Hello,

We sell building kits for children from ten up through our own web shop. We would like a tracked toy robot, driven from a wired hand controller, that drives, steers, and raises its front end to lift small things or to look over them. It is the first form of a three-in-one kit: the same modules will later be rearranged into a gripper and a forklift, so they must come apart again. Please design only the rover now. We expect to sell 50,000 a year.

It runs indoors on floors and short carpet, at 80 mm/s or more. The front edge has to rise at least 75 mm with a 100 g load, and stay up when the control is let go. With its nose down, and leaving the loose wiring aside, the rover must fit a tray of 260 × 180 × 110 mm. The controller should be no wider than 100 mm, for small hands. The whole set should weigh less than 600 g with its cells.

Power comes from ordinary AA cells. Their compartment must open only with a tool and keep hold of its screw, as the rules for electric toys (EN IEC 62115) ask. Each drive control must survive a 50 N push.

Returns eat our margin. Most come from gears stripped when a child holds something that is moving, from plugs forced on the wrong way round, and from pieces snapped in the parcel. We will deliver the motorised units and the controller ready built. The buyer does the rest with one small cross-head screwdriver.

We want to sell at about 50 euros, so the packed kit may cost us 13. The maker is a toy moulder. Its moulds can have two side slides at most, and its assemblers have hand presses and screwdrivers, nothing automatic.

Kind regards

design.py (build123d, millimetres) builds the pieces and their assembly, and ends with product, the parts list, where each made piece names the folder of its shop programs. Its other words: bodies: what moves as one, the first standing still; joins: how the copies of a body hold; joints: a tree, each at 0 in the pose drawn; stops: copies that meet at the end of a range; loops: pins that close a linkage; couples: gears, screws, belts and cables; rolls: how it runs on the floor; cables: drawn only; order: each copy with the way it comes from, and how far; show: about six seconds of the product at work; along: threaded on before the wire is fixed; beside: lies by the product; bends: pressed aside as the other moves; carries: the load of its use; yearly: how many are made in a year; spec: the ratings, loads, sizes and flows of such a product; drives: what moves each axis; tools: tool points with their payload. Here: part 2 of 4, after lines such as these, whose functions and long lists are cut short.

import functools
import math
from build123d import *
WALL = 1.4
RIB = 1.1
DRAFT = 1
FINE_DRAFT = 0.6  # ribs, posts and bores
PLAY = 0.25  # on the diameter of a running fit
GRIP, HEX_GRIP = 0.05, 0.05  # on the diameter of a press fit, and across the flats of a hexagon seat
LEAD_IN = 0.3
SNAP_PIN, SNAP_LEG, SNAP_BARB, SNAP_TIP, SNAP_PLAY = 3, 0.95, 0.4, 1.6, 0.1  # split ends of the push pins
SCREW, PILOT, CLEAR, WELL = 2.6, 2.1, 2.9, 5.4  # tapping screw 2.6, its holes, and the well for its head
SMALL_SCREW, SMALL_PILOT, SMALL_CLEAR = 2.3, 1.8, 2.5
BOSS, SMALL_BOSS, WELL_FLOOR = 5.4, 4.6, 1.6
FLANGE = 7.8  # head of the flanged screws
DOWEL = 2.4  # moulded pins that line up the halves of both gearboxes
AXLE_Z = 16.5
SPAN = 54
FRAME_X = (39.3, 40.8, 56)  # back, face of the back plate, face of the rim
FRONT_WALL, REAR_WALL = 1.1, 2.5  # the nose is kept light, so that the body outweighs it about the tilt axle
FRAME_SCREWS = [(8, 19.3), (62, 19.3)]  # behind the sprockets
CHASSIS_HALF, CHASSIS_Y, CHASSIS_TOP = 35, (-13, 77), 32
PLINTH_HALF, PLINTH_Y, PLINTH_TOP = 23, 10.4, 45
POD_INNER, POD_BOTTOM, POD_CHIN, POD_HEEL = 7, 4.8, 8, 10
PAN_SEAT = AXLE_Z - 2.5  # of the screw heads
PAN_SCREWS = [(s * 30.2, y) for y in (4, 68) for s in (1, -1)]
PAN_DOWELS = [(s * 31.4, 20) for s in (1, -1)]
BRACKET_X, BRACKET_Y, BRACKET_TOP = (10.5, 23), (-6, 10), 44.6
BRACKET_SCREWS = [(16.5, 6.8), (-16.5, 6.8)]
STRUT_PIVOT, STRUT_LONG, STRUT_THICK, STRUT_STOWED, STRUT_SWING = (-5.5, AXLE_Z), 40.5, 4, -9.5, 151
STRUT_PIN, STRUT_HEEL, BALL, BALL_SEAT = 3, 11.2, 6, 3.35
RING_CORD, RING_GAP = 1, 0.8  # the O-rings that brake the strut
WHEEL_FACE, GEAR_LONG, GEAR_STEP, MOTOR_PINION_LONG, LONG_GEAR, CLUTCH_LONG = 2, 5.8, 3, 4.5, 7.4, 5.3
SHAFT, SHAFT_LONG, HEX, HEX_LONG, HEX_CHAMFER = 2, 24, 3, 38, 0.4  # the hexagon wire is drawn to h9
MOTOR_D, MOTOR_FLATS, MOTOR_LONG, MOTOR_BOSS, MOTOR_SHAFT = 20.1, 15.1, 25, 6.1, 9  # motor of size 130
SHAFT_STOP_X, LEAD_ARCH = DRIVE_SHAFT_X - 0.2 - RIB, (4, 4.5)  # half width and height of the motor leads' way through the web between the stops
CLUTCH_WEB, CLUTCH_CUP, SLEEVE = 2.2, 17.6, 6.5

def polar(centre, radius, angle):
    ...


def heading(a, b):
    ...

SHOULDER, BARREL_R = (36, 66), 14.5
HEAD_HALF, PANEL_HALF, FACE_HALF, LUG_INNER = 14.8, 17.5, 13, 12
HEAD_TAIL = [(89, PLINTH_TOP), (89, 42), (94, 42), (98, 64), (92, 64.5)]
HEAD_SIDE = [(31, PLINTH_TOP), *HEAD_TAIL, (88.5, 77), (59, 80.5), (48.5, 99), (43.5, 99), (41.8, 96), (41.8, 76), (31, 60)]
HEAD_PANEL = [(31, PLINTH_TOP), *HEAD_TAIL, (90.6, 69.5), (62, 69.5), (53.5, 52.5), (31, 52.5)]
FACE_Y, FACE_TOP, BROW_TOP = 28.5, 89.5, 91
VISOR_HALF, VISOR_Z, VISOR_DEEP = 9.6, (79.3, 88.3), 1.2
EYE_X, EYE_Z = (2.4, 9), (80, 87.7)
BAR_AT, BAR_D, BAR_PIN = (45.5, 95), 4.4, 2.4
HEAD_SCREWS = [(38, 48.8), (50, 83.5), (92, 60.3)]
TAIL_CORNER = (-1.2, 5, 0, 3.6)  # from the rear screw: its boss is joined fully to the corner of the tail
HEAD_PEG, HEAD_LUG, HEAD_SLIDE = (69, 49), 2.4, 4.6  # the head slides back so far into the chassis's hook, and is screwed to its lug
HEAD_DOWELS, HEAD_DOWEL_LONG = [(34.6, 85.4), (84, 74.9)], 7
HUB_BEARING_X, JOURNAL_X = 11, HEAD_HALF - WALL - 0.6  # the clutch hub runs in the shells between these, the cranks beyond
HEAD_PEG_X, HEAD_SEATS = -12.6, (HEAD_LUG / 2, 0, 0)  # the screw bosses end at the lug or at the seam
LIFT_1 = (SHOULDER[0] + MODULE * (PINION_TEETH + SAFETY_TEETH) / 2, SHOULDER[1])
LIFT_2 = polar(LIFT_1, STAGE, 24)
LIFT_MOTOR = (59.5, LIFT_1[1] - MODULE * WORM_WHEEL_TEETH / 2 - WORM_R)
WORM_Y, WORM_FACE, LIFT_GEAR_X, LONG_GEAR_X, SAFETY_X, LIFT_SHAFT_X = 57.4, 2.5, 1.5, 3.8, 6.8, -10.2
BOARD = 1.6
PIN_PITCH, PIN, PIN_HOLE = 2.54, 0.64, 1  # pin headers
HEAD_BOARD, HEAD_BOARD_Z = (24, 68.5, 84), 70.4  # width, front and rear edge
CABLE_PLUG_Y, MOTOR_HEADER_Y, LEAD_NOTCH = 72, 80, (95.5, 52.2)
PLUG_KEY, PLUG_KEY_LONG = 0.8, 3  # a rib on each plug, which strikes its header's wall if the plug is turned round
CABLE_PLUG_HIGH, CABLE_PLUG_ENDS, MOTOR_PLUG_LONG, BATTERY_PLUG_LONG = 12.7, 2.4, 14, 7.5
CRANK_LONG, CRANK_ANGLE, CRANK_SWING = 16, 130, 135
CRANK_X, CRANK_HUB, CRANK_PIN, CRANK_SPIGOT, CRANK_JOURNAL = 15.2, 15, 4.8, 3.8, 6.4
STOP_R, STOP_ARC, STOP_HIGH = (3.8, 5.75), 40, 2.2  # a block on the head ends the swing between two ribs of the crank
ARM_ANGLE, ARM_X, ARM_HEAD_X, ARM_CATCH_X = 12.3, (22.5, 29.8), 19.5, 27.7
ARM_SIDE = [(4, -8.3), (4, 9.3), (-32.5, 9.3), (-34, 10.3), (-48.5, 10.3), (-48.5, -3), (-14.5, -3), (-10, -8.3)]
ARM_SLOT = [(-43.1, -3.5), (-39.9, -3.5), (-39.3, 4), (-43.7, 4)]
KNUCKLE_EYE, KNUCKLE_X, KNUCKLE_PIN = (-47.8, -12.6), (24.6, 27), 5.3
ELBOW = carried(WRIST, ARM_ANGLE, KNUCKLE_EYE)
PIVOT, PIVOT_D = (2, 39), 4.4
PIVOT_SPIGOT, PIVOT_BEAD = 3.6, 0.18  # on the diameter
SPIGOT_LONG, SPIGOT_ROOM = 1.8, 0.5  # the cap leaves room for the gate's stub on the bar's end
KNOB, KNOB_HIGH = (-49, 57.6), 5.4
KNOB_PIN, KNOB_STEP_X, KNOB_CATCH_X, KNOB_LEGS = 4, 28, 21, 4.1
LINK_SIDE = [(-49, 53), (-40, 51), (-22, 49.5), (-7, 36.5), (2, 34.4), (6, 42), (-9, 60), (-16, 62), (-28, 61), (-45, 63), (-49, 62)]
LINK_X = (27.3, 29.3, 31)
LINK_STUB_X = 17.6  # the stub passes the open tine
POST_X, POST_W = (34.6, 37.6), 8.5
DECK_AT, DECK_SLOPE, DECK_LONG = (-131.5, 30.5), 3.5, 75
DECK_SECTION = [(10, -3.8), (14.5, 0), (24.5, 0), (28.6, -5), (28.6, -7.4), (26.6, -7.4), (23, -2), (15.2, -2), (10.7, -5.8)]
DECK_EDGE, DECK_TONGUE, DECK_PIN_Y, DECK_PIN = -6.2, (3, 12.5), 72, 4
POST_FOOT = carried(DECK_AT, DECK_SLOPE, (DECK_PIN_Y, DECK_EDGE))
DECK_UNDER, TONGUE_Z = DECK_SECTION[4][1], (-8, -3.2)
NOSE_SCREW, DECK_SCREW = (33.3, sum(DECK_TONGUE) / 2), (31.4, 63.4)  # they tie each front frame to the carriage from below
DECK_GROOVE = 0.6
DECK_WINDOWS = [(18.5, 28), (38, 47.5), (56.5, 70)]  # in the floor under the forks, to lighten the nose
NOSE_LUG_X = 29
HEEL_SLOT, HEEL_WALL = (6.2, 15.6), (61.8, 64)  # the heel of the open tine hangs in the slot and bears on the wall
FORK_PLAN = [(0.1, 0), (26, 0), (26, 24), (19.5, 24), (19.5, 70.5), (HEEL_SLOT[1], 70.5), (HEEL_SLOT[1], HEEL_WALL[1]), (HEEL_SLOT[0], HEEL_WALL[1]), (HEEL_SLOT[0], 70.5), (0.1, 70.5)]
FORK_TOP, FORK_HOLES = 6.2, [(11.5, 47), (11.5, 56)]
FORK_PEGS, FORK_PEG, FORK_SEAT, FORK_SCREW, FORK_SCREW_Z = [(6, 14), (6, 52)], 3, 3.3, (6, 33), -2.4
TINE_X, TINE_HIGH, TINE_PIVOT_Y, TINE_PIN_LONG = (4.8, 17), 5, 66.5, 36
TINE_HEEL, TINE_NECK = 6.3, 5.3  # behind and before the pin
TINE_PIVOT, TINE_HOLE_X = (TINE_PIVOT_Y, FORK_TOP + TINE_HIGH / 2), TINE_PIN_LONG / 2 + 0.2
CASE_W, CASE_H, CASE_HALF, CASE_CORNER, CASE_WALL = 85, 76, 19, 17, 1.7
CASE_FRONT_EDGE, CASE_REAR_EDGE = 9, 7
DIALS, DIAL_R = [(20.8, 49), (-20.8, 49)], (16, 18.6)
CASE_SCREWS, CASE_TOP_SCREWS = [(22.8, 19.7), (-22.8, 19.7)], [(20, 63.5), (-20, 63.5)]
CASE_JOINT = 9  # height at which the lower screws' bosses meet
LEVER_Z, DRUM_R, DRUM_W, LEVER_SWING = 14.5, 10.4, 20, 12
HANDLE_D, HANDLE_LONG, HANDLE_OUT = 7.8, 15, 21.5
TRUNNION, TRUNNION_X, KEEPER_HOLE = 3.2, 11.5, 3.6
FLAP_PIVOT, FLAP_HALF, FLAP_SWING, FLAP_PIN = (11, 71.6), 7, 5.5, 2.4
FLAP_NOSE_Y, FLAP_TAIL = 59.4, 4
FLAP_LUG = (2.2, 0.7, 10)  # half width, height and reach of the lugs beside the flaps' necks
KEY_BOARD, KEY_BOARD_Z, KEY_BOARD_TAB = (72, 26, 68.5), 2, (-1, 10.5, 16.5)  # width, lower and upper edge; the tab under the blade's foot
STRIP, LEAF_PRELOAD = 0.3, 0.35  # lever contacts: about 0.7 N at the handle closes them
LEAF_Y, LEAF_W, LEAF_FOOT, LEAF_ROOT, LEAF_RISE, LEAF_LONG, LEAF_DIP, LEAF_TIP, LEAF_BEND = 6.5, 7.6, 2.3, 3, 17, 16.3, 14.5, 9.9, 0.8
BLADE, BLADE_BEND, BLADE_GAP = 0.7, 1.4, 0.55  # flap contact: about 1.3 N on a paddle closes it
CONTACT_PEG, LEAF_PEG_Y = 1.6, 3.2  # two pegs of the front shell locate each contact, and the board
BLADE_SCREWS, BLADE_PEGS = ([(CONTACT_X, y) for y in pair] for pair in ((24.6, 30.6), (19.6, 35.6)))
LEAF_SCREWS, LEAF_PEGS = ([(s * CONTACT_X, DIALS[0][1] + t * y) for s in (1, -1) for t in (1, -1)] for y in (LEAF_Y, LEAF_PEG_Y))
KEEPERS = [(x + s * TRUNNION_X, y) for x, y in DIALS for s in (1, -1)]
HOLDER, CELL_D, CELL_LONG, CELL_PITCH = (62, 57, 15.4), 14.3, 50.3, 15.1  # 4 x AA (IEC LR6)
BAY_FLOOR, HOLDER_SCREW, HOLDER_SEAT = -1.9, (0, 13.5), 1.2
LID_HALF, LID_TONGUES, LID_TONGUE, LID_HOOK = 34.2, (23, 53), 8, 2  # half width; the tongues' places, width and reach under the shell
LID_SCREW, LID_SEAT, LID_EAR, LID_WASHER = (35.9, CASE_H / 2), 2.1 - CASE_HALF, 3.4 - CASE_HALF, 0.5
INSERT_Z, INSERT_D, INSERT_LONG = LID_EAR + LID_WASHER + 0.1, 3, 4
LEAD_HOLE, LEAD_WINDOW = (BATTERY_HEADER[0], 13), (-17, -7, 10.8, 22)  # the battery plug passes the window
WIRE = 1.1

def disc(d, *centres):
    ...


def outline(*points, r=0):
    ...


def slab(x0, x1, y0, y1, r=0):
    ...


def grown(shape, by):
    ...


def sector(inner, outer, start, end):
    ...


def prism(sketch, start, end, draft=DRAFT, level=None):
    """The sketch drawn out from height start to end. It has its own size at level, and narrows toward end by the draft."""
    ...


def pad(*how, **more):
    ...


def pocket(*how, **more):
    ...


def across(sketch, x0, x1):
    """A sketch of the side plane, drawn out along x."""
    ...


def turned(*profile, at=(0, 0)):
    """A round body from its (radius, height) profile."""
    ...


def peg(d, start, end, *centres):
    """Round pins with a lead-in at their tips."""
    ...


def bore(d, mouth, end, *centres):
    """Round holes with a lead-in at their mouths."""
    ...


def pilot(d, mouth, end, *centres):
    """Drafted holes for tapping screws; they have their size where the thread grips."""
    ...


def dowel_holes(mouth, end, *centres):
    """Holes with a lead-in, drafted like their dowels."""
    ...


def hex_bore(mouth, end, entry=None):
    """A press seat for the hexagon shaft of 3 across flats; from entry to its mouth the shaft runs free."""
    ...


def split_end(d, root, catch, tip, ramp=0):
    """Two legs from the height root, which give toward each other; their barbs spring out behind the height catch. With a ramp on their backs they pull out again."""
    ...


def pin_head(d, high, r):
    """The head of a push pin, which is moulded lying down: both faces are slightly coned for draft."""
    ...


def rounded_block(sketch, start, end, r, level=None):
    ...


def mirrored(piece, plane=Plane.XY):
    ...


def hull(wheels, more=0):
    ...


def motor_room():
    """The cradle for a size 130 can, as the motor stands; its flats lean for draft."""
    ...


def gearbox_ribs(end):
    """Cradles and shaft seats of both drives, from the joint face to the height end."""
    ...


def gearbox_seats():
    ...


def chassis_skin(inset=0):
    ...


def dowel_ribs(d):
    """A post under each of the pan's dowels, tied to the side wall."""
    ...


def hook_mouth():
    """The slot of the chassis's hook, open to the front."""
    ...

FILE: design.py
def make_chassis():
    front = CHASSIS_Y[0]
    with BuildPart() as chassis:
        add(chassis_skin())
        bosses = disc(BOSS, *PAN_SCREWS) + [slab(x, math.copysign(CHASSIS_HALF, x), y - 2, y + 2) for x, y in PAN_SCREWS]
        room = chassis_skin(WALL) - gearbox_ribs(PLINTH_TOP) - prism(bosses + dowel_ribs(DOWEL + 0.4), AXLE_Z, PLINTH_TOP, -FINE_DRAFT)
        room -= [prism(slab(s * POD_INNER, s * (POD_INNER + WALL), STRUT_PIVOT[0] - 2.9, STRUT_PIVOT[0] + 4.5), AXLE_Z, CHASSIS_TOP, -FINE_DRAFT) for s in (1, -1)]
        add(room, mode=Mode.SUBTRACT)
        half, high = LEAD_ARCH
        arch = outline((-half - 0.5, AXLE_Z - 2), (half + 0.5, AXLE_Z - 2), (half, AXLE_Z + high), (-half, AXLE_Z + high), r=1.5)
        add(Plane.XZ.location * prism(arch, -SPAN - WALL, -SPAN + WALL, 0), mode=Mode.SUBTRACT)  # for the motor leads
        for x0, x1 in ((-5, 5), (7.5, 13.5), (-13.5, -7.5)):  # hollow buffers on the nose
            pad(slab(x0, x1, front - 3.8, front + 1), AXLE_Z, CHASSIS_TOP - 0.4)
            pocket(slab(x0 + 1.3, x1 - 1.3, front - 2.5, front + 0.1), AXLE_Z, CHASSIS_TOP - 1.8)
        for s in (1, -1):  # stand-offs of the rear frames and saddles of the pivot bar
            for y, z in FRAME_SCREWS:
                add(across(disc(BOSS, (y, z)) + slab(y - BOSS / 2, y + BOSS / 2, AXLE_Z, z), s * (CHASSIS_HALF - 0.8), s * FRAME_X[0]))
                add(across(disc(PILOT, (y, z)), s * (CHASSIS_HALF - 2.5), s * FRAME_X[0]), mode=Mode.SUBTRACT)
            for y in (-4, 44, 70):
                add(across(outline((y - 0.8, AXLE_Z), (y + 0.8, AXLE_Z), (y + 0.6, 26), (y - 0.6, 26)), s * (CHASSIS_HALF - 0.8), s * FRAME_X[0]))
            pad(slab(s * (BRACKET_X[1] - WALL - 0.2), s * (BRACKET_X[1] - 0.1), PIVOT[0] - 2.1, PIVOT[0] + 2.1), CHASSIS_TOP, PIVOT[1] - 0.8)
        add(across(disc(PIVOT_D, PIVOT), -CHASSIS_HALF, CHASSIS_HALF), mode=Mode.SUBTRACT)
        y, z = HEAD_SCREWS[0]
        lug = disc(BOSS + 0.4, (y, z)) + outline((y - 3, PLINTH_TOP), (y + 3, PLINTH_TOP), (y + 2.9, z), (y - 2.9, z)) - disc(CLEAR, (y, z))
        y, z = HEAD_PEG
        hook = outline((y - 3, PLINTH_TOP), (y + 4.2, PLINTH_TOP), (y + 4.05, z + 2.4), (y + 2.4, z + 4), (y - 2.8, z + 4)) - hook_mouth()
        for shape, x in ((lug, 0), (hook, HEAD_PEG_X)):  # they hold the head
            add(across(shape, x - 2, x + 2) & prism(slab(x - HEAD_LUG / 2, x + HEAD_LUG / 2, *CHASSIS_Y), PLINTH_TOP, z + 5))
        pad(disc(DOWEL, *PAN_DOWELS), AXLE_Z, AXLE_Z - 3, FINE_DRAFT)
        chamfer(chassis.edges().group_by(Axis.Z)[0], 0.5)
        add(gearbox_seats(), mode=Mode.SUBTRACT)
        pilot(PILOT, AXLE_Z, CHASSIS_TOP - WALL, *PAN_SCREWS)
        pocket(disc(SMALL_CLEAR, *BRACKET_SCREWS), CHASSIS_TOP, CHASSIS_TOP - 3, 0)
    return chassis.part


@functools.cache
def pods(inset=0):
    with BuildPart() as both:
        pad(grown(slab(POD_INNER, CHASSIS_HALF, *CHASSIS_Y), -inset), AXLE_Z, POD_BOTTOM + inset)
        fillet(both.edges().group_by(Axis.Z)[0].sort_by(Axis.Y)[0], POD_CHIN - inset)
        chamfer(both.edges().group_by(Axis.Z)[0].sort_by(Axis.Y)[-1], POD_HEEL - 0.6 * inset)
        flanks = both.faces().sort_by(Axis.X)
        fillet([e for e in flanks[-1].edges() if e.center().Z < AXLE_Z - 0.1], 4 - inset)
        fillet([e for e in both.faces().sort_by(Axis.X)[0].edges() if e.center().Z < AXLE_Z - 0.1], 1.9 - inset)
        mirror(about=Plane.YZ)
    return both.part


@functools.cache
def pan_skin():
    with BuildPart() as skin:
        add(pods())
        pad(slab(-POD_INNER - 0.6, POD_INNER + 0.6, 18, CHASSIS_Y[1] - 0.3), AXLE_Z, AXLE_Z - WALL - 0.5, 0)  # roof of the strut's tunnel
        pocket(disc(WELL + 0.3, *PAN_SCREWS), POD_BOTTOM, PAN_SEAT, FINE_DRAFT)
    return skin.part


def make_pan():
    with BuildPart() as pan:
        add(pan_skin())
        add(pods(WALL) - gearbox_ribs(POD_BOTTOM) - prism(disc(WELL + 2.6, *PAN_SCREWS) + dowel_ribs(DOWEL + 2.4), AXLE_Z, POD_BOTTOM, -FINE_DRAFT), mode=Mode.SUBTRACT)
        add(gearbox_seats(), mode=Mode.SUBTRACT)
        dowel_holes(AXLE_Z, POD_BOTTOM + 3, *PAN_DOWELS)
        pocket(disc(CLEAR, *PAN_SCREWS), AXLE_Z, PAN_SEAT, 0)
    return pan.part


def make_strut():
    """Folds out from between the pods to prop the body under a load; the floor then presses its heel against the middle buffer. Its fork holds a steel ball."""
    half, gap = POD_INNER - RING_GAP, 2.5
    heel = outline((0, 0), polar((0, 0), STRUT_HEEL, STRUT_SWING - STRUT_STOWED - 180), (STRUT_HEEL + 5, 0))
    with BuildPart() as strut:
        add(across(slab(0, STRUT_LONG, -STRUT_THICK / 2, STRUT_THICK / 2) + disc(STRUT_THICK + 1.2, (0, 0), (STRUT_LONG, 0)) + heel, -half, half))
        plan = outline((-half, -3), (half, -3), (half, 2), (5, 4), (5, 27), (half, 30), (4.6, 36), (4.6, 44), (-4.6, 44), (-4.6, 36), (-half, 30), (-5, 27), (-5, 4), (-half, 2))
        rungs = [slab(x - 0.6, x + 0.6, y, y + 5) for x in (3.3, -3.3) for y in (14.6, 20.8)]
        add(prism(plan - slab(-1.6, 1.6, 5, 26, r=1) - slab(-gap, gap, 31, 46, r=1) - rungs, -5, 3, 0), mode=Mode.INTERSECT)
        add(across(disc(STRUT_PIN), -POD_INNER - 1.7, POD_INNER + 1.7))
        add(across(disc(BALL_SEAT, (STRUT_LONG, 0)), -half, half), mode=Mode.SUBTRACT)
    return strut.part


@functools.cache
def bracket_skin(inset=0):
    with BuildPart() as skin:
        pad(grown(slab(*BRACKET_X, *BRACKET_Y), -inset), CHASSIS_TOP, BRACKET_TOP - inset)
        fillet(skin.edges().group_by(Axis.Z)[-1].sort_by(Axis.Y)[0], 4 - inset)
        mirror(about=Plane.YZ)
        pad(slab(-BRACKET_X[0] - 2, BRACKET_X[0] + 2, BRACKET_Y[0] + 2.5 + inset, BRACKET_Y[1] - 0.5 - inset), CHASSIS_TOP, CHASSIS_TOP + 4 - inset)
    return skin.part


def make_bracket():
    y, z = PIVOT
    notch = disc(PIVOT_D, PIVOT) + outline((y - PIVOT_D / 2 - 0.15, CHASSIS_TOP), (y + PIVOT_D / 2 + 0.15, CHASSIS_TOP), (y + PIVOT_D / 2, z), (y - PIVOT_D / 2, z))
    with BuildPart() as bracket:
        add(bracket_skin())
        add(bracket_skin(WALL) - prism(disc(SMALL_BOSS, *BRACKET_SCREWS), CHASSIS_TOP, BRACKET_TOP, -FINE_DRAFT), mode=Mode.SUBTRACT)
        add([across(notch, s * (BRACKET_X[0] + 0.06), s * (BRACKET_X[1] + 1)) for s in (1, -1)], mode=Mode.SUBTRACT)
        pilot(SMALL_PILOT, CHASSIS_TOP, BRACKET_TOP - WALL - 0.2, *BRACKET_SCREWS)
    return bracket.part


# ================================================================ head, drawn as its left half
def lift_motor_at():
    return Plane((0, *LIFT_MOTOR), x_dir=(1, 0, 0), z_dir=(0, -1, 0)).location


def head_body(inset):
    with BuildPart() as body:
        pad(grown(outline(*HEAD_SIDE), -inset), 0, HEAD_HALF - inset)
        add(rounded_block(disc(2 * (BARREL_R - inset), SHOULDER), 0, HEAD_HALF - inset, 1.7 - inset))
        pad(grown(outline(*HEAD_PANEL), -inset), 0, PANEL_HALF - inset)
        with BuildPart(mode=Mode.PRIVATE) as face:
            pad(slab(FACE_Y + inset, 46, 72, FACE_TOP - inset), 0, FACE_HALF - inset)
            crown = face.edges().group_by(Axis.Z)[-1]
            chamfer([crown.sort_by(Axis.X)[0], crown.sort_by(Axis.Y)[-1]], 2.6 - 0.6 * inset)
        add(face.part)
    return body.part


def visor():
    """The recess of both eyes under the brow, drawn on forward. It is open at the seam, so the mould's core forms it."""
    return prism(slab(FACE_Y - 4, FACE_Y + VISOR_DEEP, *VISOR_Z), 0, VISOR_HALF)


@functools.cache
def head_skin():
    with BuildPart() as skin:
        add(head_body(0))
        add(rounded_block(disc(8, BAR_AT) & grown(outline(*HEAD_SIDE), 1), LUG_INNER, PANEL_HALF - 0.3, 0.8))  # boss of the bar
        stop = CRANK_ANGLE - CRANK_SWING / 2 + 180
        pad(Pos(SHOULDER) * sector(*STOP_R, stop - STOP_ARC / 2, stop + STOP_ARC / 2), HEAD_HALF, HEAD_HALF + STOP_HIGH)
        pad(slab(65.3, 81.7, 68.6, 75.6, r=2.4), HEAD_HALF, PANEL_HALF + 0.6)  # strip with three sockets
        pocket(disc(3, (68.4, 72.4), (78.6, 72.4)) + slab(71.6, 75.4, 70.8, 74), PANEL_HALF + 0.6, HEAD_HALF, FINE_DRAFT)
        pocket(outline((57.5, 75.2), (64.4, 75.2), (64.4, 70.4), (61, 70.4), (56.6, 63)), HEAD_HALF, HEAD_HALF - 0.25, 0)
        for k in range(5):  # cooling ribs on the tail
            z = 44.4 + 2.6 * k
            y = HEAD_TAIL[2][0] + (z - HEAD_TAIL[2][1]) * 4 / 22
            pocket(slab(89.6 if k == 0 else 87, 99, z - 0.6, z + 0.6), PANEL_HALF, PANEL_HALF - 0.45, 0)
            pocket(slab(y - 0.75, 99, z - 0.7, z + 0.7), PANEL_HALF, 0, FINE_DRAFT)
    return skin.part


def head_shell(boss, lay_seats, hub):
    """What both halves share: boss is the diameter of the screw bosses, lay_seats the heights at which the shaft bosses end, hub the bore for the clutch hub."""
    y, z = LIFT_MOTOR
    ribs = [slab(y - 0.2 - RIB, y - 0.2, 44, 59.5), slab(63, 63 + RIB, 44, 60.6), slab(78.6, 78.6 + RIB, 44, 64), slab(y + MOTOR_LONG + 0.2, y + MOTOR_LONG + 0.2 + RIB, 44, z - 3.4)]
    ribs += [slab(FACE_Y + 1, FACE_Y + VISOR_DEEP + WALL, VISOR_Z[0] - WALL - 0.3, FACE_TOP)]
    ribs += [Pos(HEAD_SCREWS[2]) * slab(*TAIL_CORNER)]
    ribs += [Pos(c) * (disc(DOWEL + 2.2) + slab(-1.6, 1.6, 0, 4)) for c in HEAD_DOWELS]
    _, front, rear = HEAD_BOARD
    slot = slab(front - 0.1, rear + 0.1, HEAD_BOARD_Z - 0.05, HEAD_BOARD_Z + BOARD + 0.05)
    with BuildPart() as shell:
        add(head_skin())
        room = head_body(WALL) - prism(slab(30, 60, BROW_TOP - WALL, 101), 0, HEAD_HALF, -DRAFT * 2) - [prism(rib, 0, PANEL_HALF, -FINE_DRAFT) for rib in ribs]
        for (y, z), start, tie in zip(HEAD_SCREWS, HEAD_SEATS, (270, 30, 0)):  # each boss is tied to the nearest wall
            room -= prism(Pos(y, z) * Rot(0, 0, tie) * (disc(boss) + slab(0, 6, -1.8, 1.8)), start, PANEL_HALF, -FINE_DRAFT)
        room -= [prism(disc(SHAFT + 2.4, c), start, PANEL_HALF, -FINE_DRAFT) for c, start in zip((LIFT_1, LIFT_2), lay_seats)]
        room -= prism(grown(slot, RIB), HEAD_BOARD[0] / 2 - 1.6, PANEL_HALF, -FINE_DRAFT)
        room -= prism(disc(SLEEVE + 3, SHOULDER), HUB_BEARING_X, PANEL_HALF, -FINE_DRAFT)
        add(room, mode=Mode.SUBTRACT)
        add(visor(), mode=Mode.SUBTRACT)
        add(Plane.XZ.location * prism(Pos(FACE_Y + VISOR_DEEP, 0) * Rot(0, 0, DRAFT) * slab(-1, 0.2, *EYE_X), -EYE_Z[0], -EYE_Z[1], 0), mode=Mode.SUBTRACT)  # seat of the eye
        pocket(slab(30, 60, BROW_TOP - 0.2, 101), 0, LUG_INNER)  # between the lugs
        pocket(slot, 0, HEAD_BOARD[0] / 2 + 0.1, 0)
        pocket(grown(slot, 0.4), HEAD_BOARD[0] / 2 - 1.6, HEAD_BOARD[0] / 2 - 1.2, 45)
        add(Plane.YZ.location.inverse() * lift_motor_at() * motor_room(), mode=Mode.SUBTRACT)
        bore(CRANK_JOURNAL + PLAY, HEAD_HALF, JOURNAL_X, SHOULDER)
        bore(hub, HUB_BEARING_X, JOURNAL_X, SHOULDER)
        pocket(disc(BAR_PIN + 0.1, BAR_AT), LUG_INNER, PANEL_HALF, 0)
        pocket(slab(CABLE_PLUG_Y - 2.8, CABLE_PLUG_Y + 2.8, 76, 81), 0, 2 * PIN_PITCH + CABLE_PLUG_ENDS + 0.4)  # windows for the plugs and leads
        pocket(slab(CABLE_PLUG_Y, CABLE_PLUG_Y + 2.8 + PLUG_KEY, 76, 81), 0, PLUG_KEY + 0.2)
        pocket(slab(88, 93, HEAD_BOARD_Z - PIN_PITCH - 0.5, HEAD_BOARD_Z + PLUG_KEY + 0.4), 0, 3 * PIN_PITCH + 0.4)
        pocket(slab(93, 98, LEAD_NOTCH[1] - 1, LEAD_NOTCH[1] + 1), 0, 2.6)
        pocket(slab(HEAD_SCREWS[0][0] - 3.2, HEAD_SCREWS[0][0] + 3.2 + HEAD_SLIDE, 44, 47), 0, HEAD_LUG / 2 + 0.05, 0)
    return shell.part


def make_left_head_shell():
    lay_seats = [LONG_GEAR_X + LONG_GEAR + 0.2, LIFT_GEAR_X + GEAR_LONG + 0.2]
    with BuildPart() as shell:
        add(head_shell(WELL + 2.4, lay_seats, CRANK_JOURNAL + PLAY))
        dowel_holes(0, HEAD_DOWEL_LONG + 2, *HEAD_DOWELS)
        for c, seat in zip(HEAD_SCREWS, HEAD_SEATS):
            pocket(disc(WELL, c), PANEL_HALF, seat + WELL_FLOOR, FINE_DRAFT)
            pocket(disc(CLEAR, c), 0, seat + WELL_FLOOR, 0)
        for c, mouth in zip((LIFT_1, LIFT_2), lay_seats):
            bore(SHAFT + 0.04, mouth, LIFT_SHAFT_X + SHAFT_LONG + 0.1, c)
    return shell.part


def make_right_head_shell():
    seat, lug = WORM_FACE / 2 + 0.2, -HEAD_PEG_X + HEAD_LUG / 2
    with BuildPart() as shell:
        add(head_shell(BOSS, (seat, seat), SLEEVE - 0.15))
        pad(disc(DOWEL, *HEAD_DOWELS), 0, -HEAD_DOWEL_LONG, FINE_DRAFT)  # they enter before the shafts do
        chamfer(shell.edges().group_by(Axis.Z)[0], 0.5)
        for c, mouth in zip(HEAD_SCREWS, HEAD_SEATS):
            pilot(PILOT, mouth, HEAD_HALF - WALL if c == HEAD_SCREWS[1] else PANEL_HALF - WALL, c)
        thrust_rib = Pos(LIFT_2) * Rot(0, 0, heading(LIFT_1, LIFT_2)) * slab(1.5, 3.6, -0.5, 0.5)  # keeps the first gear off the worm wheel
        pad(thrust_rib, 0.15 - LIFT_GEAR_X, HEAD_HALF - WALL + 0.1, -FINE_DRAFT)
        pocket(disc(SHAFT + 0.02, LIFT_1, LIFT_2), seat, -LIFT_SHAFT_X, FINE_DRAFT, level=-LIFT_SHAFT_X)
        bore(SHAFT + 0.1, seat, seat + 1, LIFT_1, LIFT_2)
        pocket(slab(HEAD_PEG[0] - 3.5, HEAD_PEG[0] + 4.7 + HEAD_SLIDE, 44, 47), 0, lug + 0.05)
        pad(disc(CLEAR + 1, HEAD_PEG), PANEL_HALF - WALL, lug + 0.05)
        peg(CLEAR - 0.2, lug + 0.05, lug - HEAD_LUG - 0.4, HEAD_PEG)
        mirror(about=Plane.XY, mode=Mode.REPLACE)
    return shell.part


def make_head_bar():
    with BuildPart() as bar:
        for s in (1, -1):
            peg(BAR_D, 0, s * (LUG_INNER - 0.05))
            peg(BAR_PIN, 0, s * (PANEL_HALF - 0.9))
    return bar.part


# ================================================================ linkage
def make_crank():
    wrist, hub_top = (CRANK_LONG, 0), ARM_X[0] - 0.4
    with BuildPart() as crank:
        pad(hull([((0, 0), 12.4), (wrist, 4.9)]), CRANK_X, CRANK_X + 2)
        add(rounded_block(disc(CRANK_HUB), CRANK_X + 2, hub_top, 0.6))
        with BuildSketch(mode=Mode.PRIVATE) as teeth:  # idle in the rover
            with PolarLocations(CRANK_HUB / 2, 7, 120, 140):
                add(outline((-1, -0.95), (1.7, -0.45), (1.7, 0.45), (-1, 0.95)))
        pad(teeth.sketch, CRANK_X + 2, hub_top)
        pocket(disc(4.6), hub_top, HEX_LONG / 2 + 1.2)
        pad(outline((4, -3.2), (CRANK_LONG, -2.2), (CRANK_LONG, 2.2), (4, 3.2)), CRANK_X + 2, CRANK_X + 3.6)
        pad(disc(9.4, wrist), CRANK_X + 2, ARM_X[0] - 0.2)
        peg(CRANK_JOURNAL, CRANK_X, HEAD_HALF - WALL - 0.4)
        free = (CRANK_SWING + STOP_ARC) / 2
        stops = [sector(3, 7, 180 + s * free, 180 + s * (free + 20)) for s in (1, -1)]
        pocket(disc(CRANK_HUB - 2 * WALL - 0.2) - disc(CRANK_JOURNAL + 0.6) - stops, CRANK_X, hub_top - WALL)
        hex_bore(HEAD_HALF - WALL - 0.4, HEX_LONG / 2)
        pocket(disc(CRANK_PIN + 1.6, wrist), CRANK_X, CRANK_X + 1.8)
        pocket(disc(CRANK_PIN + PLAY, wrist), CRANK_X + 1.8, ARM_X[0], FINE_DRAFT, level=ARM_X[0])
    return crank.part


def make_crank_pin():
    """The crank turns on its shank; its spigot snaps into the arm."""
    head, catch = CRANK_X + 1.7, ARM_CATCH_X + SNAP_PLAY
    with BuildPart() as pin:
        pad(disc(CRANK_PIN + 1.2) - slab(-CRANK_PIN, CRANK_PIN, CRANK_PIN / 2 + 0.1, CRANK_PIN), CRANK_X + 0.4, head, 0)  # with a flat for the gate
        pad(disc(CRANK_PIN), head, ARM_X[0], 0)
        pad(disc(CRANK_SPIGOT), ARM_X[0], ARM_X[0] + 1, 0)
        split_end(CRANK_SPIGOT, ARM_X[0] + 1, catch, catch + SNAP_TIP)
        pocket(disc(CRANK_PIN - 2), CRANK_X + 0.4, head + 3)
    return pin.part


@functools.cache
def make_left_arm():
    """Drawn level, about its rear pin."""
    inner, outer = ARM_X
    head = outline(*ARM_SIDE, r=1) & slab(-50, -32.9, -4, 11)
    with BuildPart() as arm:
        pad(outline(*ARM_SIDE, r=1), outer, inner, FINE_DRAFT)
        pad(head, outer, ARM_HEAD_X, FINE_DRAFT)
        ribs = [slab(x - WALL / 2, x + WALL / 2, -9, 11) for x in (-33.5, -28, -23.8, -19.6)]
        bays = grown(outline(*ARM_SIDE), -WALL + 0.1) - slab(-50, -30, 8.2, 11) - ribs - grown(outline(*ARM_SLOT), 1.2) - disc(CRANK_SPIGOT + 3.8) - disc(7.4, (-13.8, 1.5))
        pocket(bays + disc(4.8, (-13.8, 1.5)), ARM_HEAD_X, outer - WALL, FINE_DRAFT, level=outer - WALL)
        pocket(outline(*ARM_SLOT), ARM_HEAD_X, outer, FINE_DRAFT, level=KNUCKLE_X[0])
        bore(CRANK_SPIGOT + SNAP_PLAY, inner, ARM_CATCH_X)
        pocket(disc(CRANK_SPIGOT + 2 * SNAP_BARB + 0.2), outer, ARM_CATCH_X, 0)
        pocket(slab(-31, -6.5, -1.6, 5.8), outer, outer - 0.25, 0)
        pocket(slab(-4.6, 2.6, -2.8, 2.8), outer, outer - 0.4, 0)
        pad(slab(-36.4, -33.6, -2.4, 1.4, r=0.8), outer, outer + 1.2)  # tab at the rear of the head
        for x in (-43.5, -40, -36.5):  # ridges on the head
            pocket(slab(x - 0.7, x + 0.7, 9.75, 11), ARM_HEAD_X, outer, FINE_DRAFT)
    return arm.part


def make_right_arm():
    return mirrored(make_left_arm())


@functools.cache
def make_left_knuckle():
    """Its dovetail is pressed into the arm's slot; its pin carries the link."""
    inner, outer = KNUCKLE_X
    (x0, y0), (x1, _) = ARM_SLOT[:2]
    tongue = grown(outline(*ARM_SLOT), GRIP / 2)
    stem = slab(x0 + 0.1, x1 - 0.1, KNUCKLE_EYE[1] - 1, y0 + 0.2)
    with BuildPart() as knuckle:
        pad(tongue, inner, ARM_X[1] - 0.2, FINE_DRAFT)
        pad(tongue + stem, inner, ARM_HEAD_X + 0.2, FINE_DRAFT)
        pad(outline((-50, y0), (x1 + 0.6, y0), (x1 + 0.6, -14.5), (-46, -17), (-50, -14)) + disc(9.6, KNUCKLE_EYE), inner, outer)
        pad(disc(7, KNUCKLE_EYE), inner, ARM_HEAD_X + 0.2)
        pad(disc(2.2, (x0 + 1.6, KNUCKLE_EYE[1] + 1)), ARM_HEAD_X + 0.2, ARM_HEAD_X - 2.8)
        pad(disc(KNUCKLE_PIN, KNUCKLE_EYE), outer, LINK_X[2] + 1.2, FINE_DRAFT)
        pocket(disc(4, KNUCKLE_EYE), ARM_HEAD_X + 0.2, inner - 0.8)
        pilot(PILOT, LINK_X[2] + 1.2, inner + 0.4, KNUCKLE_EYE)
    return knuckle.part


def make_right_knuckle():
    return mirrored(make_left_knuckle())


@functools.cache
def make_left_link():
    inner, web, outer = LINK_X
    side = outline(*LINK_SIDE)
    with BuildPart() as link:
        pad(side + disc(10, PIVOT, KNOB), inner, outer)
        pocket(grown(side, -WALL) - disc(12.4, ELBOW) - disc(11, PIVOT) - disc(12, KNOB) - outline((-45, 56.6), (-20, 55), (-20, 56.2), (-45, 57.8)), outer, web, 0)
        pad(disc(12, ELBOW), outer, outer + 2.6)
        pocket(disc(FLANGE + 0.8, ELBOW), outer + 2.6, outer + 1)
        pocket(disc(KNUCKLE_PIN + PLAY, ELBOW), inner, outer + 1, FINE_DRAFT)
        pad(disc(8, PIVOT), inner, BRACKET_X[1] + 0.3)
        pocket(disc(PIVOT_D + PLAY, PIVOT), inner, outer, -FINE_DRAFT)
        pocket(disc(PIVOT_D + PLAY, PIVOT), inner, BRACKET_X[1], -FINE_DRAFT)
        pad(disc(9, KNOB), outer, POST_X[0] - 0.3)
        pad(disc(9, KNOB), inner, inner - 2)
        pad(disc(6.2, KNOB), inner - 2, LINK_STUB_X)  # stub, idle in the rover
        bore(KNOB_PIN + SNAP_PLAY, POST_X[0] - 0.3, KNOB_STEP_X - 0.2, KNOB)  # stepped seat of the knob
        pocket(disc(SNAP_PIN + SNAP_PLAY, KNOB), KNOB_STEP_X, KNOB_CATCH_X, FINE_DRAFT, level=KNOB_CATCH_X)
        pocket(disc(SNAP_PIN + 2 * SNAP_BARB + 0.2, KNOB), LINK_STUB_X, KNOB_CATCH_X, FINE_DRAFT, level=KNOB_CATCH_X)
    return link.part


def make_right_link():
    return mirrored(make_left_link())


def make_post():
    long = math.dist(POST_FOOT, KNOB)
    with BuildPart() as post:
        with BuildSketch():
            add(disc(POST_W) + slab(0, long + 9, -POST_W / 2, POST_W / 2, r=1.2) + slab(0, 5, -POST_W / 2, POST_W / 2))
            add(disc(DECK_PIN + PLAY) + disc(KNOB_PIN + PLAY, (long, 0)), mode=Mode.SUBTRACT)
        extrude(amount=POST_X[1] - POST_X[0] - 0.1)
        pocket(slab(5, long - 6, -2.9, 2.9), POST_X[1] - POST_X[0] - 0.1, 2.4, 0)
        pocket(slab(5, long - 6, -2.9, 2.9), 0, 0.5, 0)
    return post.part


def make_knob():
    """A push pin, drawn from under its head: the post turns on its shank, and its barbs catch in the link. A pull of about 12 N frees it."""
    step, catch = (x - POST_X[1] - 0.1 for x in (KNOB_STEP_X, KNOB_CATCH_X - SNAP_PLAY))
    with BuildPart() as knob:
        add(pin_head(9.8, KNOB_HIGH, 1.2))
        peg(KNOB_PIN, 1, step)
        pad(disc(SNAP_PIN), step, catch + KNOB_LEGS, 0)
        split_end(SNAP_PIN, catch + KNOB_LEGS, catch, catch - SNAP_TIP - SNAP_BARB, ramp=SNAP_BARB)
        pocket(disc(5), KNOB_HIGH, 1.6)
    return knob.part


def spigot(d, end):
    """The end of the pivot bar, from its shoulder: a neck, and a bead over which the cap is pressed."""
    neck, bead = d / 2, (d + PIVOT_BEAD) / 2
    return turned((0, 0), (neck, 0), (neck, 0.9), (bead, 1.1), (bead, 1.6), (neck - 0.1, end), (0, end))


def make_pivot_bar():
    shoulder = LINK_X[2] + 0.2
    with BuildPart() as bar:
        pad(disc(PIVOT_D), 0, shoulder, 0)
        add(Pos(0, 0, shoulder) * spigot(PIVOT_SPIGOT + 0.03, SPIGOT_LONG))
        mirror(about=Plane.XY)
    return bar.part


def make_pivot_cap():
    with BuildPart() as cap:
        add(rounded_block(disc(8.2), 0, 3.1, 1.2))
        add(spigot(PIVOT_SPIGOT, SPIGOT_LONG + SPIGOT_ROOM), mode=Mode.SUBTRACT)
        bore(PIVOT_SPIGOT, 0, 0.6)
    return cap.part


# ================================================================ deck
def deck_strip(points, y0, y1, inset=0):
    """A section that is the same on both sides, drawn out along the deck."""
    return Plane.XZ.location * prism(grown(outline(*points, *[(-x, z) for x, z in points[::-1]]), -inset), -y0, -y1, 0)


def both_sides(*spots):
    return [(s * x, y) for x, y in spots for s in (1, -1)]


def make_carriage():
    edge = DECK_SECTION[3][0]
    pegs, screws = both_sides(*FORK_PEGS), both_sides(FORK_SCREW)
    with BuildPart() as carriage:
        add(deck_strip(DECK_SECTION, 0, DECK_LONG))
        add(deck_strip([(10.45, -5), (14.95, -1.2), (22.9, -1.2), (22.9, -8)], 2, DECK_LONG - 2), mode=Mode.SUBTRACT)  # thinned from below
        for y0, y1 in DECK_WINDOWS:
            pocket(slab(-8.5, 8.5, y0, y1, r=2), DECK_SECTION[0][1], DECK_SECTION[-1][1], 0)
        add(deck_strip(DECK_SECTION, 0, DECK_GROOVE, inset=0.65), mode=Mode.SUBTRACT)  # groove along the front edge
        for s in (1, -1):
            pad(slab(s * (edge - 1), s * (FRAME_X[0] - 2), *DECK_TONGUE), DECK_UNDER, DECK_EDGE + 1.2, 0)  # tongue for the nose lug, with a boss between two ribs
            ribs = [slab(s * NOSE_LUG_X, s * (FRAME_X[0] - 2), y, y + RIB) for y in (DECK_TONGUE[0], DECK_TONGUE[1] - RIB)]
            for end in TONGUE_Z:
                pad(disc(SMALL_BOSS, (s * NOSE_SCREW[0], NOSE_SCREW[1])) + ribs, DECK_EDGE, end, 0)
            on_pin = Plane((0, DECK_PIN_Y, DECK_EDGE), z_dir=(s, 0, 0)).location
            add(on_pin * turned((0, edge - 2), (2.2, edge - 2), (2.2, POST_X[0] - 0.3), (DECK_PIN / 2, POST_X[0] - 0.1), (DECK_PIN / 2, FRAME_X[1] - 0.6),
                    (DECK_PIN / 2 - LEAD_IN, FRAME_X[1] - 0.3), (0, FRAME_X[1] - 0.3)))
            pad(slab(s * (edge - 1), s * (POST_X[0] - 0.3), DECK_SCREW[1] - 3, DECK_LONG), DECK_UNDER, DECK_EDGE + 1.2, 0)  # wing
        pad(disc(SMALL_BOSS, *both_sides(DECK_SCREW)), DECK_EDGE + 1.2, -0.4)
        pilot(SMALL_PILOT, DECK_UNDER, -1.4, *both_sides(DECK_SCREW))
        pilot(SMALL_PILOT, *TONGUE_Z, *both_sides(NOSE_SCREW))
        pad(disc(FORK_PEG + 2.8, *pegs), DECK_SECTION[0][1], 0)
        pad(disc(SMALL_BOSS + 2.6, *screws), DECK_SECTION[0][1], 0)
        pocket(disc(SMALL_BOSS + 0.3, *screws), DECK_SECTION[-1][1], FORK_SCREW_Z)
        pocket(disc(SMALL_CLEAR, *screws), FORK_SCREW_Z, 0, 0)
        bore(FORK_PEG + PLAY, 0, -FORK_SEAT, *pegs)
        pocket(disc(FORK_PEG + 0.6, *pegs), DECK_SECTION[-1][1], -FORK_SEAT)
    return carriage.part

@functools.cache
def make_left_fork_plate():
    y, z = TINE_PIVOT
    rear, side = FORK_PLAN[4][1], FORK_PLAN[4][0]
    lug = outline((43, FORK_TOP - 1), (44.5, FORK_TOP + 1.3), (y - 5, FORK_TOP + 1.3), (y - 3.6, z + 2.9), (rear - 1.6, z + 2.9), (rear - 0.2, z + 1.2), (rear - 0.1, FORK_TOP - 1), r=0.9)
    cheeks = [(TINE_X[1] + 0.2, side - 0.15, HEEL_SLOT[1] + 0.15), (TINE_X[0] - 0.2, TINE_X[0] - 3.2, HEEL_SLOT[0] - 0.15)]
    with BuildPart() as plate:
        pad(outline(*FORK_PLAN), 0, FORK_TOP)
        for near, far, at_pin in cheeks:  # the lugs are thickened beside the tine's neck
            plan = outline((near, 40), (far, 40), (far, rear + 1), (at_pin, rear + 1), (at_pin, y - 4), (near, y - 4))
            add(across(lug, 0, side) & prism(plan, FORK_TOP - 1, z + 3))
        pocket(grown(outline(*FORK_PLAN), -FRONT_WALL) - slab(HEEL_SLOT[0] - FRONT_WALL, HEEL_SLOT[1] + FRONT_WALL, *HEEL_WALL), 0, FORK_TOP - FRONT_WALL)
        pocket(slab(0, 17, 0, FRONT_WALL + 0.1) - slab(7.8, 11.4, -1, 3), 0, 2, 0)
        pad(slab(7.8, 11.4, 0, FRONT_WALL), 0, -2.2, 0)  # tab over the carriage's front edge
        fillet(plate.edges().group_by(Axis.Z)[0].filter_by(Axis.Y), 1.4)
        pocket(slab(20.2, 24.8, 8, 18, r=0.5), FORK_TOP, FORK_TOP - 0.2, 0)
        pocket(disc(4, *FORK_HOLES), FORK_TOP - FRONT_WALL, FORK_TOP, 0)
        pad(disc(FORK_PEG + 1, *FORK_PEGS) + disc(SMALL_BOSS + 0.2, FORK_SCREW), FORK_TOP - FRONT_WALL, 0)
        peg(FORK_PEG, 0, -2.5, *FORK_PEGS)
        pilot(SMALL_PILOT, 0, FORK_TOP - 1, FORK_SCREW)
        add(across(disc(SHAFT + 0.1, TINE_PIVOT), 0, TINE_HOLE_X), mode=Mode.SUBTRACT)  # blind: the two plates shut the pin in
    return plate.part


def make_right_fork_plate():
    return mirrored(make_left_fork_plate(), Plane.YZ)


def make_tine():
    """Lies folded on its fork plate, and swings out until its heel meets the plate's cross wall; drawn about its pin."""
    half, neck, low, tip = (TINE_X[1] - TINE_X[0]) / 2, (HEEL_SLOT[1] - HEEL_SLOT[0]) / 2 - 0.1, -TINE_HIGH / 2, -TINE_PIVOT_Y
    side = outline((tip, low), (TINE_HEEL, low), (TINE_HEEL, low + 2), (0.6, -low), (-18, -low), (-28, low + 2.6), (tip, low + 1.9))
    with BuildPart() as tine:
        pad(slab(-half, half, tip, -TINE_NECK, r=1.5) + slab(-neck, neck, -TINE_NECK - 2, TINE_HEEL + 1), low, -low, FINE_DRAFT)
        add(across(side, -half - 1, half + 1), mode=Mode.INTERSECT)
        channel = slab(1.2 - half, half - 1.2, tip + 1.3, -19, r=0.8) + slab(-1.7, 1.7, -20, -3)
        pocket(channel + [slab(s * 2.8, s * (half - 1.2), -17.8, -TINE_NECK - 1.4) for s in (1, -1)], -low, low + 1.2)
        add(across(disc(SHAFT + 0.15), -half, half), mode=Mode.SUBTRACT)
    return tine.part


# ================================================================ controller
def case_body(way, inset=0):
    """The front (way 1) or rear (way -1) half of the case as one solid."""
    edge = CASE_FRONT_EDGE if way > 0 else CASE_REAR_EDGE
    return rounded_block(slab(inset - CASE_W / 2, CASE_W / 2 - inset, inset, CASE_H - inset, r=CASE_CORNER - inset), 0, way * (CASE_HALF - inset), edge - inset)


def grooved_case(way):
    """Grip grooves run round the edge: three on each side and ten below."""
    sides = [slab(s * 34.8, s * 45, y - 1.3, y + 1.3) for y in (20, 25.5, 31) for s in (1, -1)]
    below = [slab(5.2 * k - 1.3, 5.2 * k + 1.3, -2, 7.6) for k in (n - 4.5 for n in range(10))]
    grooves = prism(Sketch([g.face() for g in sides + below]), way * (CASE_HALF + 1), -way, FINE_DRAFT)
    return case_body(way) - (grooves - case_body(way, 0.65))


def flap_windows(way):
    x = FLAP_PIVOT[0]
    inner = x - 1.91 - (CASE_H - FLAP_PIVOT[1]) * math.tan(math.radians(FLAP_SWING))  # the flap's neck stops here
    return [prism(slab(s * inner, s * (x + 3.4), CASE_H - 3, CASE_H + 2), 0, way * (FLAP_HALF + 0.3)) for s in (1, -1)]


def seam_windows(way):
    x, (half, high, reach) = FLAP_PIVOT[0], FLAP_LUG
    for s in (1, -1):
        pad(slab(s * (x - half), s * (x + half), CASE_H - 1, CASE_H + high), way * (FLAP_HALF + 0.3), way * reach)
    add(flap_windows(way), mode=Mode.SUBTRACT)
    pocket(slab(-2 * WIRE - 0.1, 2 * WIRE + 0.1, CASE_H - 3, CASE_H + 1), 0, way * WIRE / 2, 0)  # for the flat cable; its tie bears on the wall


@functools.cache
def front_skin():
    with BuildSketch() as panel:
        add(outline((-17, 66), (17, 66), (32, 36), (32, 11.3), (17.2, 11.3), (14.6, 17.3), (-14.6, 17.3), (-17.2, 11.3), (-32, 11.3), (-32, 36)))
        fillet([v for v in panel.vertices().group_by(Axis.Y)[0] if abs(v.X) > 30], 6.5)
    with BuildPart() as skin:
        add(grooved_case(1))
        pocket(panel.sketch, CASE_HALF, CASE_HALF - 0.4, 0)
        for c in DIALS:
            add(turned((0, CASE_HALF - 3.5), (DIAL_R[1] + 0.9, CASE_HALF - 3.5), (DIAL_R[1], CASE_HALF), (DIAL_R[1] - 0.8, CASE_HALF + 0.6),
                    (DIAL_R[0] + 0.4, CASE_HALF + 0.6), (DIAL_R[0], CASE_HALF - 0.1), (0, CASE_HALF - 0.1), at=c))
            pad(Pos(c) * slab(-DRUM_W / 2 - 1.2, DRUM_W / 2 + 1.2, -DRUM_R - 0.9, DRUM_R + 0.9), CASE_HALF - 0.1, CASE_HALF + 0.3, 0)
        pad(disc(11.4, *CASE_SCREWS), CASE_HALF - 0.4, CASE_HALF + 0.2, 20)
        pocket(disc(WELL + 0.2, *CASE_SCREWS), CASE_HALF + 0.2, CASE_JOINT + WELL_FLOOR)
    return skin.part


def make_front_shell():
    face, seat, tail = KEY_BOARD_Z + BOARD, LEVER_Z - TRUNNION / 2 - 2, FLAP_HALF + FLAP_TAIL + 0.2
    pivots = [(s * FLAP_PIVOT[0], FLAP_PIVOT[1]) for s in (1, -1)]
    with BuildPart() as shell:
        add(front_skin())
        bosses = [(disc(WELL + 2.8, *CASE_SCREWS), CASE_JOINT), (disc(BOSS, *CASE_TOP_SCREWS), face)]
        webs = [slab(x - 0.9, x + 0.9, y0 - 0.9, y1 + 0.9) for (x, y1), (_, y0) in (LEAF_SCREWS[:2], LEAF_SCREWS[2:], BLADE_PEGS[::-1])]
        bosses += [(disc(SMALL_BOSS - 0.2, *LEAF_SCREWS) + webs[:2], face + STRIP), (disc(SMALL_BOSS - 0.2, *BLADE_SCREWS) + webs[2], face + BLADE)]
        bosses += [(slab(x - 0.7, x + 0.7, y - 3.3, y + 3.3), seat) for x, y in KEEPERS] + [(disc(4.8, (x, y)) + slab(x - 2.4, x + 2.4, y, CASE_H), tail) for x, y in pivots]
        add(case_body(1, CASE_WALL) - [prism(plan, start, CASE_HALF, -FINE_DRAFT) for plan, start in bosses], mode=Mode.SUBTRACT)
        for x, y in DIALS:
            pocket(Pos(x, y) * slab(-DRUM_W / 2 - 0.25, DRUM_W / 2 + 0.25, -DRUM_R + 0.1, DRUM_R - 0.1), CASE_HALF - CASE_WALL, CASE_HALF + 1, 0)
            r = (TRUNNION + PLAY) / 2
            add(across(disc(2 * r, (y, LEVER_Z)) + outline((y - r, LEVER_Z), (y + r, LEVER_Z), (y + r + 0.1, seat), (y - r - 0.1, seat)), x - TRUNNION_X - 1, x + TRUNNION_X + 1), mode=Mode.SUBTRACT)
        seam_windows(1)
        bore(FLAP_PIN + 0.2, tail, tail + 2.8, *pivots)
        pocket(disc(CLEAR, *CASE_SCREWS), CASE_JOINT, CASE_JOINT + WELL_FLOOR, 0)
        pilot(PILOT, face, CASE_HALF - CASE_WALL - 0.4, *CASE_TOP_SCREWS)
        for thick, screws, pegs in ((STRIP, LEAF_SCREWS, LEAF_PEGS), (BLADE, BLADE_SCREWS, BLADE_PEGS)):
            pilot(SMALL_PILOT, face + thick, CASE_HALF - CASE_WALL - 0.4, *screws)
            peg(CONTACT_PEG, face + thick, KEY_BOARD_Z + 0.1, *pegs)
    return shell.part


def bay(more):
    return slab(-HOLDER[0] / 2 - more, HOLDER[0] / 2 + more, (CASE_H - HOLDER[1]) / 2 - more, (CASE_H + HOLDER[1]) / 2 + more, r=1 + more)


def lid_plate(more=0):
    return slab(-LID_HALF - more, LID_HALF + more, (CASE_H - HOLDER[1]) / 2 - 1.35 - more, (CASE_H + HOLDER[1]) / 2 + 1.35 + more, r=2.4 + more)


def lid_ear(more=0):
    x, y = LID_SCREW
    return slab(HOLDER[0] / 2 + 0.6 - more, x + 3.1 + more, y - 7 - more, y + 7 + more, r=1 + more)


def lid_tongues(x0, x1, more=0):
    return Sketch([slab(x0, x1, y - LID_TONGUE / 2 - more, y + LID_TONGUE / 2 + more).face() for y in LID_TONGUES])


@functools.cache
def rear_skin():
    with BuildPart() as skin:
        add(grooved_case(-1))
        pocket(bay(0.15), -CASE_HALF, BAY_FLOOR, FINE_DRAFT, level=BAY_FLOOR)
        pocket(lid_plate(0.15), -CASE_HALF, WALL - CASE_HALF, 0)
        pocket(lid_tongues(-LID_HALF - 0.15, -HOLDER[0] / 2, 0.3), -CASE_HALF, 5 - CASE_HALF)
        pocket(lid_ear(0.4), -CASE_HALF, LID_EAR, level=LID_EAR)
        pocket(disc(5, LID_SCREW), LID_EAR, INSERT_Z, 0)
    return skin.part


def make_rear_shell():
    floor, pivots = BAY_FLOOR + WALL, [(s * FLAP_PIVOT[0], FLAP_PIVOT[1]) for s in (1, -1)]

    def keys(inset):
        return Sketch([key.face() for s in (1, -1) for key in (slab(s * 14, s * 15.4, inset, 4), *[slab(s * (CASE_W / 2 - 4), s * (CASE_W / 2 - inset), y, y + 1.4) for y in (22, 53)])])

    with BuildPart() as shell:
        add(rear_skin())
        x, y = LID_SCREW
        ledge = lid_plate(0.15 + RIB) - lid_tongues(-CASE_W / 2, -HOLDER[0] / 2, 0.3)
        solid = [(bay(0.15 + WALL), floor), (ledge, 2 * WALL - CASE_HALF), (lid_ear(0.4 + WALL), LID_EAR + WALL),
                (disc(2 * INSERT_D, LID_SCREW) + slab(x - 4, x, y - 1.8, y + 1.8), INSERT_Z + INSERT_LONG + 2.2)]
        solid += [(disc(4.8, (x, y)) + slab(x - 2.4, x + 2.4, y, CASE_H), -FLAP_HALF - 0.3) for x, y in pivots] + [(keys(1), 0), (disc(TRUNNION - 0.1, *KEEPERS), floor)]
        add(case_body(-1, CASE_WALL) - [prism(plan, start, -CASE_HALF, -FINE_DRAFT) for plan, start in solid], mode=Mode.SUBTRACT)
        pad(keys(CASE_WALL + 0.1), 0, 1.6)  # they locate the front shell
        seam_windows(-1)
        bore(FLAP_PIN + 0.2, -FLAP_HALF - 0.3, -FLAP_HALF - 3.1, *pivots)
        pad(disc(BOSS, *CASE_SCREWS), floor, CASE_JOINT)
        pilot(PILOT, CASE_JOINT, floor, *CASE_SCREWS)
        pad(disc(WELL + 2.2, *CASE_TOP_SCREWS), floor, KEY_BOARD_Z)
        pocket(disc(WELL - 0.2, *CASE_TOP_SCREWS), BAY_FLOOR, KEY_BOARD_Z - WALL, 0)
        pocket(disc(CLEAR, *CASE_TOP_SCREWS), KEY_BOARD_Z - WALL, KEY_BOARD_Z, 0)
        pad(disc(TRUNNION - 0.1, *KEEPERS), floor, LEVER_Z - TRUNNION / 2 - 0.1)  # keep the levers in their seats
        pad(Sketch([slab(s * 26, s * 30, y - 0.6, y + 0.6).face() for s in (1, -1) for y in (28, 42.5, 55.5)]), floor, KEY_BOARD_Z, 0)  # bear the board
        pocket(slab(*LEAD_WINDOW, r=1), BAY_FLOOR, floor, 0)
        pad(disc(SMALL_BOSS, HOLDER_SCREW), floor, BAY_FLOOR + 7.6)
        pilot(SMALL_PILOT, BAY_FLOOR, BAY_FLOOR + 6.4, HOLDER_SCREW)
        pocket(disc(INSERT_D - GRIP, LID_SCREW), INSERT_Z, INSERT_Z + INSERT_LONG + 1, 0)
    return shell.part


def make_battery_lid():
    """Two tongues hook under the shell. A washer keeps the screw in the ear, so that unscrewing lifts the lid."""
    under = CASE_WALL + 0.1 - CASE_HALF
    with BuildPart() as lid:
        pad(lid_plate(), WALL - CASE_HALF, -CASE_HALF)
        add(prism(lid_ear(), LID_EAR, -CASE_HALF, 0) & case_body(-1))
        hook = outline((-LID_HALF + 0.05, WALL - CASE_HALF), (2.2 - LID_HALF, WALL - CASE_HALF), (0.6 - LID_HALF, under + 1.3), (-LID_HALF - LID_HOOK, under + 1.3),
                (-LID_HALF - LID_HOOK, under + 0.4), (0.8 - LID_HALF - LID_HOOK, under), (-LID_HALF + 0.05, under))
        for y in LID_TONGUES:
            add(Plane.XZ.location * prism(hook, -y - LID_TONGUE / 2, -y + LID_TONGUE / 2, 0))
        pocket(disc(4.4, LID_SCREW), -CASE_HALF, LID_SEAT, 0)
        pocket(disc(2.2, LID_SCREW), LID_SEAT, LID_EAR, 0)
    return lid.part


def leaf_crest():
    """Distance from the screws and height over the board of the top of a contact leaf, as it is formed."""
    rise, bends = math.radians(LEAF_RISE), 2 * LEAF_BEND + STRIP
    return LEAF_ROOT + LEAF_LONG * math.cos(rise) + bends * math.sin(rise), STRIP + LEAF_LONG * math.sin(rise) + bends * (1 - math.cos(rise))


def make_lever():
    """A ribbed drum with a T handle; drawn about its trunnions with y into the case and z up."""
    rib_x = (DRUM_W - 1.6) / 2
    finger = LEVER_Z - KEY_BOARD_Z - BOARD - leaf_crest()[1] + LEAF_PRELOAD - 1.2
    stop = (LEVER_Z - CASE_HALF + CASE_WALL + 12.5 * math.sin(math.radians(LEVER_SWING))) / math.cos(math.radians(LEVER_SWING))
    drum = disc(2 * DRUM_R - 0.4) & slab(-DRUM_R, 1.8, -DRUM_R, DRUM_R)
    cheek = drum + slab(stop, 4.2, -12.5, 12.5)
    presser = drum + outline((1, -9.6), (finger, -8.2), (finger, 8.2), (1, 9.6)) + slab(finger - 1.3, finger + 1.2, -8.2, 8.2, r=1.2)
    with BuildPart() as lever:
        for k, (rib, deep) in enumerate(((cheek, 3.8), (drum, 1.6), (presser, 12))):  # the outer ribs are its stops, the inner ones press the leaves
            for x in (rib_x - 3.1 * k, 3.1 * k - rib_x):
                for end in (13, -13):
                    add(prism(slab(x - 0.8, x + 0.8, -12, deep), 0, end, FINE_DRAFT) & across(rib, x - 1, x + 1))
        pad(slab(-rib_x, rib_x, 0.5 - DRUM_R, 1.6), -0.9, 0.9, 0)
        for end in (DRUM_R - 0.6, 0.6 - DRUM_R):
            pad(slab(-rib_x, rib_x, 0.2, 1.6), 0, end, FINE_DRAFT)
        stem = outline((1.6, -5), (-8.4, -5.6), (-11.5, -3.4), (-15, -2.7), (-HANDLE_OUT, -2.6), (-HANDLE_OUT, 2.6), (-15, 2.7), (-11.5, 3.4), (-8.4, 5.6), (1.6, 5))
        for end in (7, -7):
            add(prism(slab(-2.4, 2.4, -HANDLE_OUT, 1.6), 0, end) & across(stem, -3, 3))
        r, half = HANDLE_D / 2, HANDLE_LONG / 2
        add(Plane((0, -HANDLE_OUT, 0), z_dir=(1, 0, 0)).location * turned((0, -half - 0.5), (r - 1.1, -half - 0.3), (r - 0.9, -half + 0.2), (r, -half + 0.7),
                (r, half - 0.7), (r - 0.9, half - 0.2), (r - 1.1, half + 0.3), (0, half + 0.5)))
        add(across(disc(TRUNNION), -TRUNNION_X - 0.9, TRUNNION_X + 0.9))
        for x0, x1 in ((-5.8, -0.6), (0.6, 5.8)):  # cored from below
            pocket(slab(x0, x1, -HANDLE_OUT - 1.6, -HANDLE_OUT + 1.6, r=0.6), -r - 0.1, r - 1.9)
        pocket(slab(-1, 1, -16, -2.4, r=0.5), -6, 0.9)
    return lever.part


def flap(relief):
    """A paddle over the case's corner; its tail pushes the blade of the third channel. Its nose is cut away between the heights of relief, to pass the other's."""
    (x, y), nose_y = FLAP_PIVOT, FLAP_NOSE_Y
    corner, lift = (CASE_W / 2 - CASE_CORNER, CASE_H - CASE_CORNER), Pos(x, y) * Rot(0, 0, FLAP_SWING) * Pos(-x, -y)
    paddle = lift * (Pos(corner) * sector(CASE_CORNER + 0.6, CASE_CORNER + 2.1, 42, 90) + slab(x + 1, corner[0], CASE_H + 0.6, CASE_H + 2.1))
    rest = lift * (Pos(corner) * sector(CASE_CORNER, CASE_CORNER + 1, 42, 47))
    neck = outline((x - 1.2, y), (x + 1.4, y), (x + 2.4, CASE_H + 1.4), (x + 1, CASE_H + 2.2), (x - 1.9, CASE_H + 0.9))
    tail = outline((x - 1.6, y + 1.1), (2.6, nose_y + 2.4), (BLADE / 2, nose_y + 0.4), (BLADE / 2, nose_y - 0.4), (5, nose_y - 0.4), (x + 1.5, y - 1.2))
    top = FLAP_HALF + FLAP_TAIL
    with BuildPart() as key:
        pad(paddle + rest + neck + disc(4, FLAP_PIVOT), FLAP_HALF, -FLAP_HALF, FINE_DRAFT, level=0)
        pad(tail + disc(4, FLAP_PIVOT), FLAP_HALF, top, FINE_DRAFT, level=FLAP_HALF + FLAP_TAIL / 2)
        pocket(slab(-1, 1.9, nose_y - 2, nose_y + 4), *[FLAP_HALF + z for z in relief], 0)
        peg(FLAP_PIN, top, top + 2.7, FLAP_PIVOT)
        peg(FLAP_PIN, -FLAP_HALF, -FLAP_HALF - 2.8, FLAP_PIVOT)
    return key.part


def make_right_flap():
    return flap((FLAP_TAIL / 2 - 0.15, FLAP_TAIL))


def make_left_flap():
    return mirrored(flap((0, FLAP_TAIL / 2 + 0.15)), Plane.YZ)


def bent_strip(start, legs, radius, thick):
    """The edge of a strip bent along legs of (straight length, then bend angle); start is on its underside."""
    at, way, edges = Vector(*start), 0, []
    at += Vector(0, thick / 2)
    for long, bend in legs:
        ahead = Vector(*polar((0, 0), long, way))
        edges.append(Edge.make_line(at, at + ahead))
        at += ahead
        if bend:
            r, side = radius + thick / 2, math.copysign(90, bend)
            centre = polar((at.X, at.Y), r, way + side)
            arc = [polar(centre, r, way - side + bend * f) for f in (0, 0.5, 1)]
            edges.append(Edge.make_three_point_arc(*arc))
            at, way = Vector(*arc[2]), way + bend
    with BuildSketch() as section:
        trace(edges, thick)
    return section.sketch
